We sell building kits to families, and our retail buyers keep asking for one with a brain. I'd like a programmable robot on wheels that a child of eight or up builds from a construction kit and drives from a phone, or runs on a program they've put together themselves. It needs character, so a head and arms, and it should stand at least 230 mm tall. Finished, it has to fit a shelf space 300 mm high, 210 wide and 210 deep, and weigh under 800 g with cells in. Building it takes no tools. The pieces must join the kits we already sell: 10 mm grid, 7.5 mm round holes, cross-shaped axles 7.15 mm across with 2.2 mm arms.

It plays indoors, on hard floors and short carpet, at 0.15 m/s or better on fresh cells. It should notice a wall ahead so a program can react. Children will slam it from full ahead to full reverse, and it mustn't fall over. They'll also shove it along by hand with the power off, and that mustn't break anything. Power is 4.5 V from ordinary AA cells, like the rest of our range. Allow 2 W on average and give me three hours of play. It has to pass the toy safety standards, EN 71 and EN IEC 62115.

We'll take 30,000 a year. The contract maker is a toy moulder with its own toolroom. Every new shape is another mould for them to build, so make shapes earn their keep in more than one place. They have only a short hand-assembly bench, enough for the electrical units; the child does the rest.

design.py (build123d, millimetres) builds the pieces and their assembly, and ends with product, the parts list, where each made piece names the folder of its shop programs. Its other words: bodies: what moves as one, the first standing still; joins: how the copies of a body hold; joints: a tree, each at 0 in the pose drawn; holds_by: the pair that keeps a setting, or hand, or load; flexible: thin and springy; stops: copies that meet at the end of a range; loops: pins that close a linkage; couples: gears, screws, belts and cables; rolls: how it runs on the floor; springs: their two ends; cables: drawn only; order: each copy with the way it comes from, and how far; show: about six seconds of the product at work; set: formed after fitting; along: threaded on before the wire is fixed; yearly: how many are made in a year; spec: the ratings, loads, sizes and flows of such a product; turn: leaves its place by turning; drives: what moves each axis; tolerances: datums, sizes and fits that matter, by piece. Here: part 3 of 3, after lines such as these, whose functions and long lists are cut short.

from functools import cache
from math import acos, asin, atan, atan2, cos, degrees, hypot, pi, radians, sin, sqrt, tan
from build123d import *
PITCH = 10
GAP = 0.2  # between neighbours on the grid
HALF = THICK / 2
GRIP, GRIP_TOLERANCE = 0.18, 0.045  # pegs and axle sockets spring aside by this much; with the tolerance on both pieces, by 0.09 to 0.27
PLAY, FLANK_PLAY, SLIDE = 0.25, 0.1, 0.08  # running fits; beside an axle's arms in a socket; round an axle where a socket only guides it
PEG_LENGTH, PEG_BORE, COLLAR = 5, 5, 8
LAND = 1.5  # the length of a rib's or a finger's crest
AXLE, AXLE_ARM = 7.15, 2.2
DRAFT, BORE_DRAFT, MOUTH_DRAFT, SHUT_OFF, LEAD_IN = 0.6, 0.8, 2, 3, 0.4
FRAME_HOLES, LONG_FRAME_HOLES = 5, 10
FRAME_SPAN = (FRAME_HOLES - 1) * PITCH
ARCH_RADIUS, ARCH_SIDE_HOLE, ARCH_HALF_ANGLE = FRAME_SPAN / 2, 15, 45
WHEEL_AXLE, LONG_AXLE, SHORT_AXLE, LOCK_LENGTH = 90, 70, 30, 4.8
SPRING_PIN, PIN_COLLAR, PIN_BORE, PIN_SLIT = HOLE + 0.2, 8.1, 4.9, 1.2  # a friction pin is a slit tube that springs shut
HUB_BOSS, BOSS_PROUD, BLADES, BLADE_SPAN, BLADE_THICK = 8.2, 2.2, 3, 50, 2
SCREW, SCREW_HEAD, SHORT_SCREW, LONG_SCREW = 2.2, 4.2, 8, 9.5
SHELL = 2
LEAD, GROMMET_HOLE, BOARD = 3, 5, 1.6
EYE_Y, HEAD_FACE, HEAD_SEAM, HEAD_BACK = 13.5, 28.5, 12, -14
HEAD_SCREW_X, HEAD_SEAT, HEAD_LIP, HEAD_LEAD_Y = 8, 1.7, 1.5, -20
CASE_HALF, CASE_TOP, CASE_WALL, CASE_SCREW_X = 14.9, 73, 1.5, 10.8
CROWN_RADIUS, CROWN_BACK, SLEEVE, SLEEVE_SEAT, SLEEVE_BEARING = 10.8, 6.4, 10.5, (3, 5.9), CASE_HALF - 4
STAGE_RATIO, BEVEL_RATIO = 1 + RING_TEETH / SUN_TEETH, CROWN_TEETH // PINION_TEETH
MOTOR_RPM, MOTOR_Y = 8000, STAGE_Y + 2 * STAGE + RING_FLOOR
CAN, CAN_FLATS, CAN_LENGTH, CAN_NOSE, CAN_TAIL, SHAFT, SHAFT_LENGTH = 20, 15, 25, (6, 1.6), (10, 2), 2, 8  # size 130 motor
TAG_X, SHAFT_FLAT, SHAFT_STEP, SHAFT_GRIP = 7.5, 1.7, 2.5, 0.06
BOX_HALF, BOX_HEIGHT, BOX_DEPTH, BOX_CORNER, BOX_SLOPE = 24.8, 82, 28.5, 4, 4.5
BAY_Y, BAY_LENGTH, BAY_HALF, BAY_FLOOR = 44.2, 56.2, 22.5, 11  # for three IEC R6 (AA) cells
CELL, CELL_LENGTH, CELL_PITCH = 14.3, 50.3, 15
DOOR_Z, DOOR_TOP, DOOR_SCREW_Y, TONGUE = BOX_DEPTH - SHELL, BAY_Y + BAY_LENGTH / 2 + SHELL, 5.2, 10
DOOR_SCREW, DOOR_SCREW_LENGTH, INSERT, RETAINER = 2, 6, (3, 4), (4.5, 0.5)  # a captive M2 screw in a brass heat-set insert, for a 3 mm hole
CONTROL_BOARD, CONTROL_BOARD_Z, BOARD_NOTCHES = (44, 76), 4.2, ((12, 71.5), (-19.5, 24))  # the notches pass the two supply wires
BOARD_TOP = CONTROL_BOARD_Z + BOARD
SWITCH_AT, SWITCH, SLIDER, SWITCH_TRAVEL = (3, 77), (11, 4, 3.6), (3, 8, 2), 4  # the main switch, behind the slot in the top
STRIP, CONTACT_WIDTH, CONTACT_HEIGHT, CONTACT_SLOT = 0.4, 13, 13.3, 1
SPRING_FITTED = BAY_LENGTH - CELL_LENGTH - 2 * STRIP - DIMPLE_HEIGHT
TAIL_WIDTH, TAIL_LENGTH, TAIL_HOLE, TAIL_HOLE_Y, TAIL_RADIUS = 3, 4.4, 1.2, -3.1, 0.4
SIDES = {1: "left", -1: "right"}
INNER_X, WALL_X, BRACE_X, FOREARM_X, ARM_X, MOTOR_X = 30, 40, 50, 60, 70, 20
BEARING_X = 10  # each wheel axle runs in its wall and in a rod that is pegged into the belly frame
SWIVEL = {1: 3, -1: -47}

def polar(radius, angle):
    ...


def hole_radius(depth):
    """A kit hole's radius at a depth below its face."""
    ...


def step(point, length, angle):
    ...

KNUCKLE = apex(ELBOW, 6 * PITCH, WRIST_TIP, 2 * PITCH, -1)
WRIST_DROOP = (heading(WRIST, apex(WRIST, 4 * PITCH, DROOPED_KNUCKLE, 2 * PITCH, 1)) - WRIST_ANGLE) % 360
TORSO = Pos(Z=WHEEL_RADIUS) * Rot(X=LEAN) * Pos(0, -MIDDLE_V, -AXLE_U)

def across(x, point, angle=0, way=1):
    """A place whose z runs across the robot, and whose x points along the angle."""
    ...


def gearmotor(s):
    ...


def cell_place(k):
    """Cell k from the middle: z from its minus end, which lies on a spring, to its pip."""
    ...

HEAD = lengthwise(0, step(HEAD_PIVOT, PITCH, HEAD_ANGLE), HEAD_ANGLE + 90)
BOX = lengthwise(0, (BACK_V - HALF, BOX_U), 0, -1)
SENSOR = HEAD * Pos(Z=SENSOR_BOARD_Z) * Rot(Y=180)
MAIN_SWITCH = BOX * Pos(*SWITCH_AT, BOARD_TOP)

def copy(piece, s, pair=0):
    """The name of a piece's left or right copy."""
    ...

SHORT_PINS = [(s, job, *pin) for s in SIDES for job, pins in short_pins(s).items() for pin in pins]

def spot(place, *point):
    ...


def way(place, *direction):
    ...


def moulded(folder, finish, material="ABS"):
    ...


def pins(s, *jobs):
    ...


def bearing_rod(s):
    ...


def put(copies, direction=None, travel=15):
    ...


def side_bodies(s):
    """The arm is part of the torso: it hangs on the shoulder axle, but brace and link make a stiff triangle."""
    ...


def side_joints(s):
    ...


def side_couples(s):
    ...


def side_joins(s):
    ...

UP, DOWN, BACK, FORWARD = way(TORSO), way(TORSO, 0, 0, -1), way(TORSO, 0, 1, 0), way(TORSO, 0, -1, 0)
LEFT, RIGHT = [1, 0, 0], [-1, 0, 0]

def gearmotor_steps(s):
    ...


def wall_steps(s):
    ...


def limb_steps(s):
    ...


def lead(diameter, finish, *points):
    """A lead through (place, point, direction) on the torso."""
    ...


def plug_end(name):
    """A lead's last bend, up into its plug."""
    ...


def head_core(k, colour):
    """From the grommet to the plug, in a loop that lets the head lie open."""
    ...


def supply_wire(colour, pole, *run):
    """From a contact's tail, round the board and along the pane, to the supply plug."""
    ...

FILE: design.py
def motor_leads(s):
    root = (gearmotor(s), (0, CASE_TOP - SHELL - 1, 0), (0, 1, 0))
    arch = [((INNER_X - PITCH * c, 20.5 + 4.5 * c, 133 + 11 * n), (PITCH * n * s, -4.5 * n, 11 * c)) for c, n in (polar(1, angle) for angle in range(0, 181, 45))]
    run = [*arch, ((42, 27, 115), (0.2 * s, 1, -1)), ((48, 45, 98), (0, 0.9, -1)), ((40, 54.5, 83), (-0.5 * s, 0.1, -1)), ((36, 54, 63), (-0.1 * s, 0, -1)), ((26.5, 52, 52), (-s, -0.25, 0))]
    cores = [lead(0.9, colour, (gearmotor(s), (k * 0.6, CASE_TOP - SHELL - 1, 0), (k * 0.6, -1, 0)), (gearmotor(s), (k * TAG_X, MOTOR_Y + CAN_LENGTH + 3, 0), (k * 0.4, -1, 0))) for k, colour in ((1, "red plastic"), (-1, "black plastic"))]
    return [lead(LEAD, CORD, root, *[(TORSO, (s * x, v, u), direction) for (x, v, u), direction in run], *plug_end(SIDES[s])), *cores]


GREY, BLACK, PURPLE, RED, BLUE = "#c3c1c5 plastic", "#161616 plastic", "#38248f plastic", "#e63a2b plastic", "#2c62d6 plastic"
SMOKE, WHITE, YELLOW, CORD = "#26262b clear plastic", "white plastic", "#e0a81c plastic", "#bdb8b8 rubber"
ACETAL, BRASS = "acetal (POM)", "brass C260"
MOTOR_NAME = "size 130 brushed DC motor 4.5 V 1 W 8000 rpm, 5 mNm at stall, with 100 nF suppression capacitor"
SWITCH_NAME = "slide switch for circuit boards, right-angle, on-off with detents, 6 V 1.5 A"
BOARD_TILT = 12
SPRUNG_CONTACTS = {"End contact-1": "Cell spring-1", "Bridge contact-2": "Cell spring-2", "Bridge contact-1": "Cell spring-3"}
RIB_AT, FINGER_AT = (PEG_LENGTH - 2 * LEAD_IN - LAND / 2), (AXLE - GRIP) / 2
GRIPS = {  # a point on each rib, finger, arm and hole whose size sets a grip
    "Square frame": [(k * FRAME_SPAN / 2, FRAME_SPAN + HALF + RIB_AT, hole_radius(RIB_AT - GAP) + GRIP / 2) for k in (-1, 1)] + [(k * BEARING_X, 0, -2) for k in (-1, 1)],
    "Long frame": [(k * FRAME_SPAN / 2, (LONG_FRAME_HOLES - 1) * PITCH + HALF + RIB_AT, hole_radius(RIB_AT - GAP) + GRIP / 2) for k in (-1, 1)] + [(k * FRAME_SPAN / 2, -2, 0) for k in (-1, 1)],
    "Shoulder frame": [(k * FRAME_SPAN / 2, FRAME_SPAN + HALF + RIB_AT, hole_radius(RIB_AT - GAP) + GRIP / 2) for k in (-1, 1)] + [(k * FRAME_SPAN / 2, -2, 0) for k in (-1, 1)],
    "Bent rod": [spot(Rot(Z=-ARCH_HALF_ANGLE), ARCH_RADIUS + hole_radius(RIB_AT - GAP) + GRIP / 2, GAP / 2 - RIB_AT, 0)],
    "Short rod": [(x, 0, 2) for x in (0, FRAME_SPAN)],
    "Flat link": [(x, 0, 1) for x in (PITCH, 5 * PITCH)],
    "Roller holder": [(2 * PITCH + HALF + RIB_AT, 0, hole_radius(RIB_AT - GAP) + GRIP / 2)],
    "Short link": [(x, 0, 2) for x in (0, 2 * PITCH)],
    "Stop plug": [(0, hole_radius(RIB_AT - GAP) + GRIP / 2, RIB_AT - GAP / 2)],
    "Wrist rod": [(x, 0, 2) for x in (0, 2 * PITCH, 4 * PITCH)] + [(4 * PITCH + HALF + RIB_AT, 0, hole_radius(RIB_AT - GAP) + GRIP / 2)],
    "Arm frame": [(k * PITCH, 0, 2) for k in (-1, 1)] + [(-PITCH, 2 * PITCH, 2)],
    **{name: [(SPRING_PIN / 2, 0, z) for z in (-2, 2)] for name in ("Short pin", "Long pin", "Wrist pin")},
    **{name: [(FINGER_AT, 0, z + 1)] for name, z in (("Large gear", 0), ("Small gear", 0), ("Hub", -BOSS_PROUD), ("Axle lock", 0))},
    **{name: [(AXLE / 2, 0, SHORT_AXLE / 2)] for name in ("Wheel axle", "Long axle", "Short axle")},
    "Motor axle": [(AXLE / 2, 0, SHORT_AXLE / 2), ((AXLE + SLIDE + GRIP) / 2, 0, 2)],
    "Bevel wheel": [((AXLE + SLIDE) / 2, 0, k * sum(SLEEVE_SEAT) / 2) for k in (-1, 1)],
    "Sun pinion": [(0, 0, 2)],
}
TAIL_Z, WIRE_Z = BAY_FLOOR + TAIL_HOLE_Y, CONTROL_BOARD_Z - 1

product = {
    "name": "Programmable wheeled toy robot, built from a construction kit",
    "yearly": 30000,
    "pieces": {
        "Square frame": moulded("square_frame", GREY),
        "Long frame": moulded("long_frame", GREY),
        "Shoulder frame": moulded("shoulder_frame", BLACK),
        "Bent rod": moulded("bent_rod", BLACK),
        "Arm frame": moulded("arm_frame", GREY),
        "Long rod": moulded("long_rod", GREY),
        "Short rod": moulded("short_rod", BLACK),
        "Wrist rod": moulded("wrist_rod", BLACK),
        "Roller holder": moulded("roller_holder", GREY),
        "Long link": moulded("long_link", PURPLE),
        "Short link": moulded("short_link", PURPLE),
        "Flat link": moulded("flat_link", PURPLE),
        "Brace": moulded("brace", RED),
        "Chest cover": moulded("chest", GREY),
        "Large gear": moulded("large_gear", GREY, ACETAL),
        "Small gear": moulded("small_gear", RED, ACETAL),
        "Hub": moulded("hub", RED),
        "Black tyre": moulded("tyre", "#1c1c1e rubber", "TPE"),
        "Grey tyre": moulded("tyre", "#b4b4b6 rubber", "TPE"),
        "Wheel axle": moulded("wheel_axle", BLACK, "PA6"),
        "Long axle": moulded("long_axle", BLACK, "PA6"),
        "Short axle": moulded("short_axle", GREY, "PA6"),
        "Motor axle": moulded("motor_axle", GREY, "PA6"),
        "Axle lock": moulded("axle_lock", BLACK, ACETAL),
        "Short pin": {**moulded("short_pin", BLUE, ACETAL), "flexible": True},
        "Long pin": {**moulded("long_pin", RED, ACETAL), "flexible": True},
        "Wrist pin": {**moulded("long_pin", BLUE, ACETAL), "flexible": True},
        "Pivot pin": {**moulded("pivot_pin", GREY, ACETAL), "flexible": True},
        "Brace pin": {**moulded("brace_pin", GREY, ACETAL), "flexible": True},
        "Stop plug": moulded("stop_plug", RED, ACETAL),
        "Head front": moulded("head_front", PURPLE),
        "Head back": moulded("head_back", PURPLE),
        "Sensor board": {"folder": "sensor_board", "material": "FR4", "finish": "green paint"},
        "Motor case": moulded("motor_case", SMOKE, "PC"),
        "Bevel wheel": moulded("bevel_wheel", YELLOW, ACETAL),
        "Bevel pinion": moulded("bevel_pinion", YELLOW, "PA6"),
        "Second carrier": moulded("second_carrier", YELLOW, ACETAL),
        "First carrier": moulded("first_carrier", WHITE, ACETAL),
        "Ring gear": moulded("ring_gear", BLACK, ACETAL),
        "Motor ring": moulded("motor_ring", BLACK, ACETAL),
        "Planet": moulded("planet", WHITE, "PA6"),
        "Sun pinion": moulded("sun_pinion", WHITE, ACETAL),
        "Battery box": moulded("battery_box", PURPLE),
        "Box front": moulded("box_front", SMOKE, "PC"),  # the status lamp shines through it
        "Battery door": moulded("battery_door", PURPLE),
        "Control board": {"folder": "control_board", "material": "FR4", "finish": "green paint"},
        "Bridge contact": {"folder": "bridge_contact", "material": BRASS, "finish": "nickel", "set": True},
        "End contact": {"folder": "end_contact", "material": BRASS, "finish": "nickel"},
        "Cell spring": {"folder": "cell_spring", "material": "spring steel", "finish": "nickel"},
        "Motor": {"bought": MOTOR_NAME, "material": "steel", "finish": "zinc steel", "grams": 16},
        "Motor shaft": {"bought": MOTOR_NAME, "material": "steel", "finish": "steel", "grams": 0.8},
        "Ultrasonic sender": {"bought": "40 kHz ultrasonic transmitter 12.6 mm", "material": "PBT-GF30", "finish": "#38383c plastic", "inside": "aluminium", "grams": 1},
        "Ultrasonic receiver": {"bought": "40 kHz ultrasonic receiver 12.6 mm", "material": "PBT-GF30", "finish": "#38383c plastic", "inside": "aluminium", "grams": 1},
        "AA cell": {"bought": "CELL AA", "grams": 23},
        "Grommet": {"bought": "strain relief grommet for a 3 mm lead, 5 mm hole", "material": "rubber", "finish": CORD, "grams": 0.2},
        "Motor socket": {"bought": "DC jack 3.0 x 1.1 for circuit boards, 2 A", "material": "PA6", "finish": BLACK, "grams": 0.7},
        "Sensor socket": {"bought": "PJ-320E jack socket 3.5 mm, 4 poles, 0.5 A", "material": "PA6", "finish": BLACK, "grams": 0.6},
        "Motor plug": {"bought": "moulded DC plug 3.0 x 1.1 with strain relief, 2 A", "material": "PVC", "finish": CORD, "grams": 1.8},
        "Sensor plug": {"bought": "moulded jack plug 3.5 mm with strain relief, 4 poles, 0.5 A", "material": "PVC", "finish": CORD, "grams": 2},
        "Head socket": {"bought": "JST B4B-PH-K socket, 4 pins, 2 A", "material": "PA6", "finish": WHITE, "grams": 0.3},
        "Head plug": {"bought": "JST PHR-4 plug, 4 pins, 2 A", "material": "PA6", "finish": WHITE, "grams": 0.2},
        "Supply socket": {"bought": "Molex Pico-EZmate 78171-0002 socket, 2 pins, 3 A", "material": "PA6", "finish": BLACK, "grams": 0.04},
        "Supply plug": {"bought": "Molex Pico-EZmate 78172-0002 plug, 2 pins, 3 A", "material": "PA6", "finish": BLACK, "grams": 0.03},
        "Slide switch": {"bought": SWITCH_NAME, "material": "PA6", "finish": BLACK, "grams": 0.4},
        "Switch slider": {"bought": SWITCH_NAME, "material": "PA6", "finish": BLACK, "grams": 0.1},
        "Long screw": {"bought": f"TAPPING {SCREW}x{LONG_SCREW}"},
        "Short screw": {"bought": f"TAPPING {SCREW}x{SHORT_SCREW}"},
        "Door screw": {"bought": f"ISO7045 M{DOOR_SCREW}x{DOOR_SCREW_LENGTH}"},
        "Insert": {"bought": f"INSERT M{DOOR_SCREW}x{INSERT[1]}"},
        "Retaining washer": {"bought": f"nylon retaining washer for M{DOOR_SCREW}", "material": "PA6", "finish": WHITE, "grams": 0.01},
    },
    "bodies": {"torso": [], **side_bodies(1), **side_bodies(-1), "main switch": ["Switch slider-1"]},
    "joins": [
        *side_joins(1), *side_joins(-1),
        *[[f"Short pin-{k + 1}", other, "press"] for k, (_, _, _, *pair) in enumerate(SHORT_PINS) for other in pair if other],
        ["Square frame-3", "Flat link-1", "press"],
        ["Long pin-3", "Wrist rod-3", "press"], ["Long pin-3", "Head back-1", "press"], ["Long pin-4", "Wrist rod-3", "press"], ["Long pin-4", "Bent rod-1", "press"],
        ["Ultrasonic sender-1", "Sensor board-1", "solder"], ["Ultrasonic receiver-1", "Sensor board-1", "solder"],
        ["Sensor socket-1", "Control board-1", "solder"], ["Sensor plug-1", "Sensor socket-1", "press"],
        ["Head socket-1", "Sensor board-1", "solder"], ["Head plug-1", "Head socket-1", "press"],
        ["Supply socket-1", "Control board-1", "solder"], ["Supply plug-1", "Supply socket-1", "press"], ["Slide switch-1", "Control board-1", "solder"],
        *[[spring, plate, "solder"] for plate, spring in SPRUNG_CONTACTS.items()],
        ["Insert-1", "Battery box-1", "press"],  # heat-set: its knurl, 0.3 wider, melts into the hole, and is drawn at the hole's size
    ],
    "joints": [
        *side_joints(1), *side_joints(-1),
        {"name": "main switch", "type": "slide", "on": "torso", "moves": "main switch", "at": spot(MAIN_SWITCH, 0, 0, SWITCH[2] / 2), "axis": way(BOX, 1, 0, 0), "range": [0, SWITCH_TRAVEL],
         "holds_by": ["Switch slider-1", "Slide switch-1"]},  # 0 is on
    ],
    "stops": [
        *[{"joint": f"{side} wrist", "at": 0, "between": [copy("Stop plug", s), copy("Arm frame", s)]} for s, side in SIDES.items()],
        *[{"joint": f"{side} wrist", "at": WRIST_DROOP, "between": [copy("Stop plug", s, 1), copy("Long link", s, 2)]} for s, side in SIDES.items()],
        *[{"joint": "main switch", "at": end, "between": ["Switch slider-1", "Slide switch-1"]} for end in (0, SWITCH_TRAVEL)],
    ],
    "loops": [{"between": [f"{side} knuckle", f"{side} forearm"], "at": spot(across(s * (ARM_X - PITCH / 2), KNUCKLE)), "axis": LEFT} for s, side in SIDES.items()],
    "springs": [{"copy": f"Cell spring-{k + 2}", "from": ["torso", spot(cell_place(k), 0, 0, -SPRING_FITTED)], "to": ["torso", spot(cell_place(k))]} for k in (-1, 0, 1)],
    "couples": side_couples(1) + side_couples(-1),
    # 108:1 gives 74 rpm, 0.25 m/s, without load: too slow to carry the tall body over, even when it is reversed at once.
    # The bridge limits a motor to 0.56 A, 2.6 mN m at its shaft; of that x 108, the greased train and the outer gears pass about half.
    "drives": [{"joint": f"{side} wheel", "by": [copy("Motor", s), copy("Motor shaft", s)], "rated": 0.04, "peak": 0.13, "speed": round(6 * MOTOR_RPM / STAGE_RATIO**2 / BEVEL_RATIO), "brake": False}
               for s, side in SIDES.items()],
    "rolls": {"along": [0, -1, 0], "wheels": [pair for s, side in SIDES.items() for pair in ([f"{side} wheel", copy("Grey tyre", s)], [f"{side} roller", copy("Large gear", s, 2)])]},
    # Rails: VM, 4.5 V from three AA cells, 1.2 A at most, by two wires to the supply plug, then through the main switch, a 1.1 A resettable fuse and a reverse-polarity switch;
    #   a 5.6 V Zener diode across it takes what the motors generate when the wheels are turned by hand;
    #   3.3 V, 30 mA, from the control board's regulator, for the radio module and the head.
    # Left and right motor: one bridge each of the DRV8847, limited to 0.56 A, through a resettable fuse of its own (holds 0.25 A, trips at 0.5 A, so a stall opens it)
    #   and a two-core lead from its DC jack.
    # Head: 3.3 V, trigger, echo and ground by a four-core lead from the sensor jack to the plug on its board.
    # Stop: the main switch on top of the box cuts the drives and all else. The radio module ramps each start and reversal over 0.3 s,
    #   and puts the bridges to sleep when the app stops or the link drops. No brake or encoder.
    "cables": [
        *motor_leads(1), *motor_leads(-1),
        *[head_core(k, colour) for k, colour in enumerate(("black", "white", "yellow", "red"))],
        lead(LEAD, CORD, (HEAD, (0, HEAD_LEAD_Y, HEAD_BACK + SHELL + 1), (0, 0, -1)), (HEAD, (0, HEAD_LEAD_Y, HEAD_BACK - 5), (0, 0, -1)),
             (TORSO, (-16, 46, 186), (-0.9, 1, -0.6)), (TORSO, (-25, 69, 172), (0.1, 0.9, -1)), (TORSO, (-10, 78, 158), (1, 0.3, -0.1)), (TORSO, (15, 85, 158), (1, 0.25, -0.3)),
             (TORSO, (28, 89, 138), (0.1, 0.1, -1)), (TORSO, (14, 82, 84), (-0.3, -0.25, -1)), (TORSO, (2, 61, 50), (-0.2, -1, 0)), *plug_end("sensor")),
        supply_wire("red", 1, ((CELL_PITCH, BAY_Y + BAY_LENGTH / 2 + 0.5, TAIL_Z), (1, 0, 0)),
                    *[((*step((17.5, 76), 3.2, angle), z), (*polar(1, angle + 90), -0.35)) for angle, z in ((-60, 7.3), (-15, 6.4), (30, 5.4), (75, 4.4), (120, 3.5))],
                    ((3, 69, WIRE_Z), (-1, -0.6, 0))),
        supply_wire("black", -1, ((-CELL_PITCH, BAY_Y - BAY_LENGTH / 2 + STRIP, TAIL_Z), (-0.3, 1, 0)), ((-20.3, 20.5, 7.3), (-0.5, 1, -0.5)), ((-20.8, 24, 4.6), (0.1, 1, -0.8)),
                    ((-18, 28.5, WIRE_Z), (1, 1, 0)), ((-4, 43, WIRE_Z), (1, 1.2, 0)), ((1.5, 56.5, WIRE_Z), (0.2, 1, 0)), ((2, 62, WIRE_Z), (-0.1, 1, 0))),
    ],

    "order": [
        *gearmotor_steps(1), *gearmotor_steps(-1),
        {"group": "sensor", "steps": [put("Sensor board-1"), put(["Ultrasonic sender-1", "Ultrasonic receiver-1"], way(HEAD)), put("Head socket-1", way(SENSOR))]},
        {"group": "head back", "steps": [put("Head back-1"), put("Grommet-3", way(HEAD, 0, 0, -1))]},
        {"group": "head", "steps": [put("Head front-1"), put("@sensor", way(SENSOR), 20), put("Head plug-1", way(SENSOR)), put("@head back", way(SENSOR), 20), put(["Long screw-9", "Long screw-10"], way(SENSOR), 35)]},
        {"group": "controller", "steps": [put("Control board-1"), put("Supply socket-1", FORWARD), put(["Motor socket-1", "Motor socket-2", "Sensor socket-1"], BACK), put(["Slide switch-1", "Switch slider-1"], BACK)]},
        *[{"group": f"sprung {plate.lower()}", "steps": [put(plate), put(spring, way(cell_place(k)))]} for k, (plate, spring) in zip((-1, 0, 1), SPRUNG_CONTACTS.items())],
        {"group": "battery box", "steps": [
            put("Battery box-1"), put("Insert-1", BACK), *[put(f"@sprung {plate.lower()}", BACK, 25) for plate in SPRUNG_CONTACTS], put("End contact-2", BACK, 25),
            # the supply wires are soldered to the two tails while the box is open; the board goes in with its slider first
            {"put": ["@controller"], "turn": {"at": spot(BOX, 0, BOX_HEIGHT - SHELL / 2, BOARD_TOP + SWITCH[2] / 2), "axis": way(BOX, 1, 0, 0), "angle": BOARD_TILT},
             "path": [way(BOX, 0, *polar(-5, BOARD_TILT)), way(BOX, 0, 0, -15)]},
            put("Supply plug-1", FORWARD), put("Box front-1", FORWARD),
            put([f"Short screw-{k}" for k in (1, 2, 3, 4)], BACK, 30), put(["AA cell-1", "AA cell-2", "AA cell-3"], BACK, 25),  # each goes in tilted, against its spring
            put("Retaining washer-1", BACK),  # it is pushed onto the screw under the door, and stays there
            {"put": ["Battery door-1"], "turn": {"at": spot(BOX, 0, DOOR_TOP - GAP, BOX_DEPTH), "axis": way(BOX, -1, 0, 0), "angle": 4}, "path": [way(BOX, 0, -2.1, 0), way(BOX, 0, 0, 10)]},
            put("Door screw-1", BACK)]},
        *wall_steps(1), *wall_steps(-1),
        put("@right wall"), put("@battery box", LEFT, 75), put("Chest cover-1", LEFT, 60), put("@head", LEFT, 60), put("@left wall", LEFT, 50),
        {"group": "belly", "steps": [put("Long rod-3"), put(pins(1, "front base", "belly") + pins(-1, "front base", "belly"), UP), put("Square frame-3", UP), put([bearing_rod(s) for s in SIDES], BACK)]},
        {"group": "rear base", "steps": [put("Long rod-4"), put(pins(1, "rear base") + pins(-1, "rear base"), UP)]},
        put("@belly", DOWN, 70), put("@rear base", DOWN),
        {"put": ["Flat link-1"], "path": [way(TORSO, 0, 0, 6), way(TORSO, 0, -40, 0)]},
        *limb_steps(1), *limb_steps(-1),
        put(["Motor plug-1", "Motor plug-2", "Sensor plug-1"], DOWN, 16),  # a motor's lead is soldered to its tags before the case is shut
    ],
    "show": [
        {"move": {"roll": -80, "left castor": -SWIVEL[1], "right castor": -SWIVEL[-1]}, "seconds": 1.2},
        {"move": {"roll": 0, "left castor": 180 - SWIVEL[1], "right castor": 180 - SWIVEL[-1]}, "seconds": 1},
        {"move": {"roll": 220}, "seconds": 1.8},
        {"move": {"roll": 140, "left castor": -SWIVEL[1], "right castor": -SWIVEL[-1]}, "seconds": 1},
        {"move": {"roll": 0, "left castor": 0, "right castor": 0}, "seconds": 1.4},
    ],
    "tolerances": {name: {"features": [{"at": [round(v, 2) for v in point], "size": [-GRIP_TOLERANCE, GRIP_TOLERANCE]} for point in points]} for name, points in GRIPS.items()},
    "spec": {"grams": 600, "volts": 4.5, "watts": 2, "run_hours": 3},
}
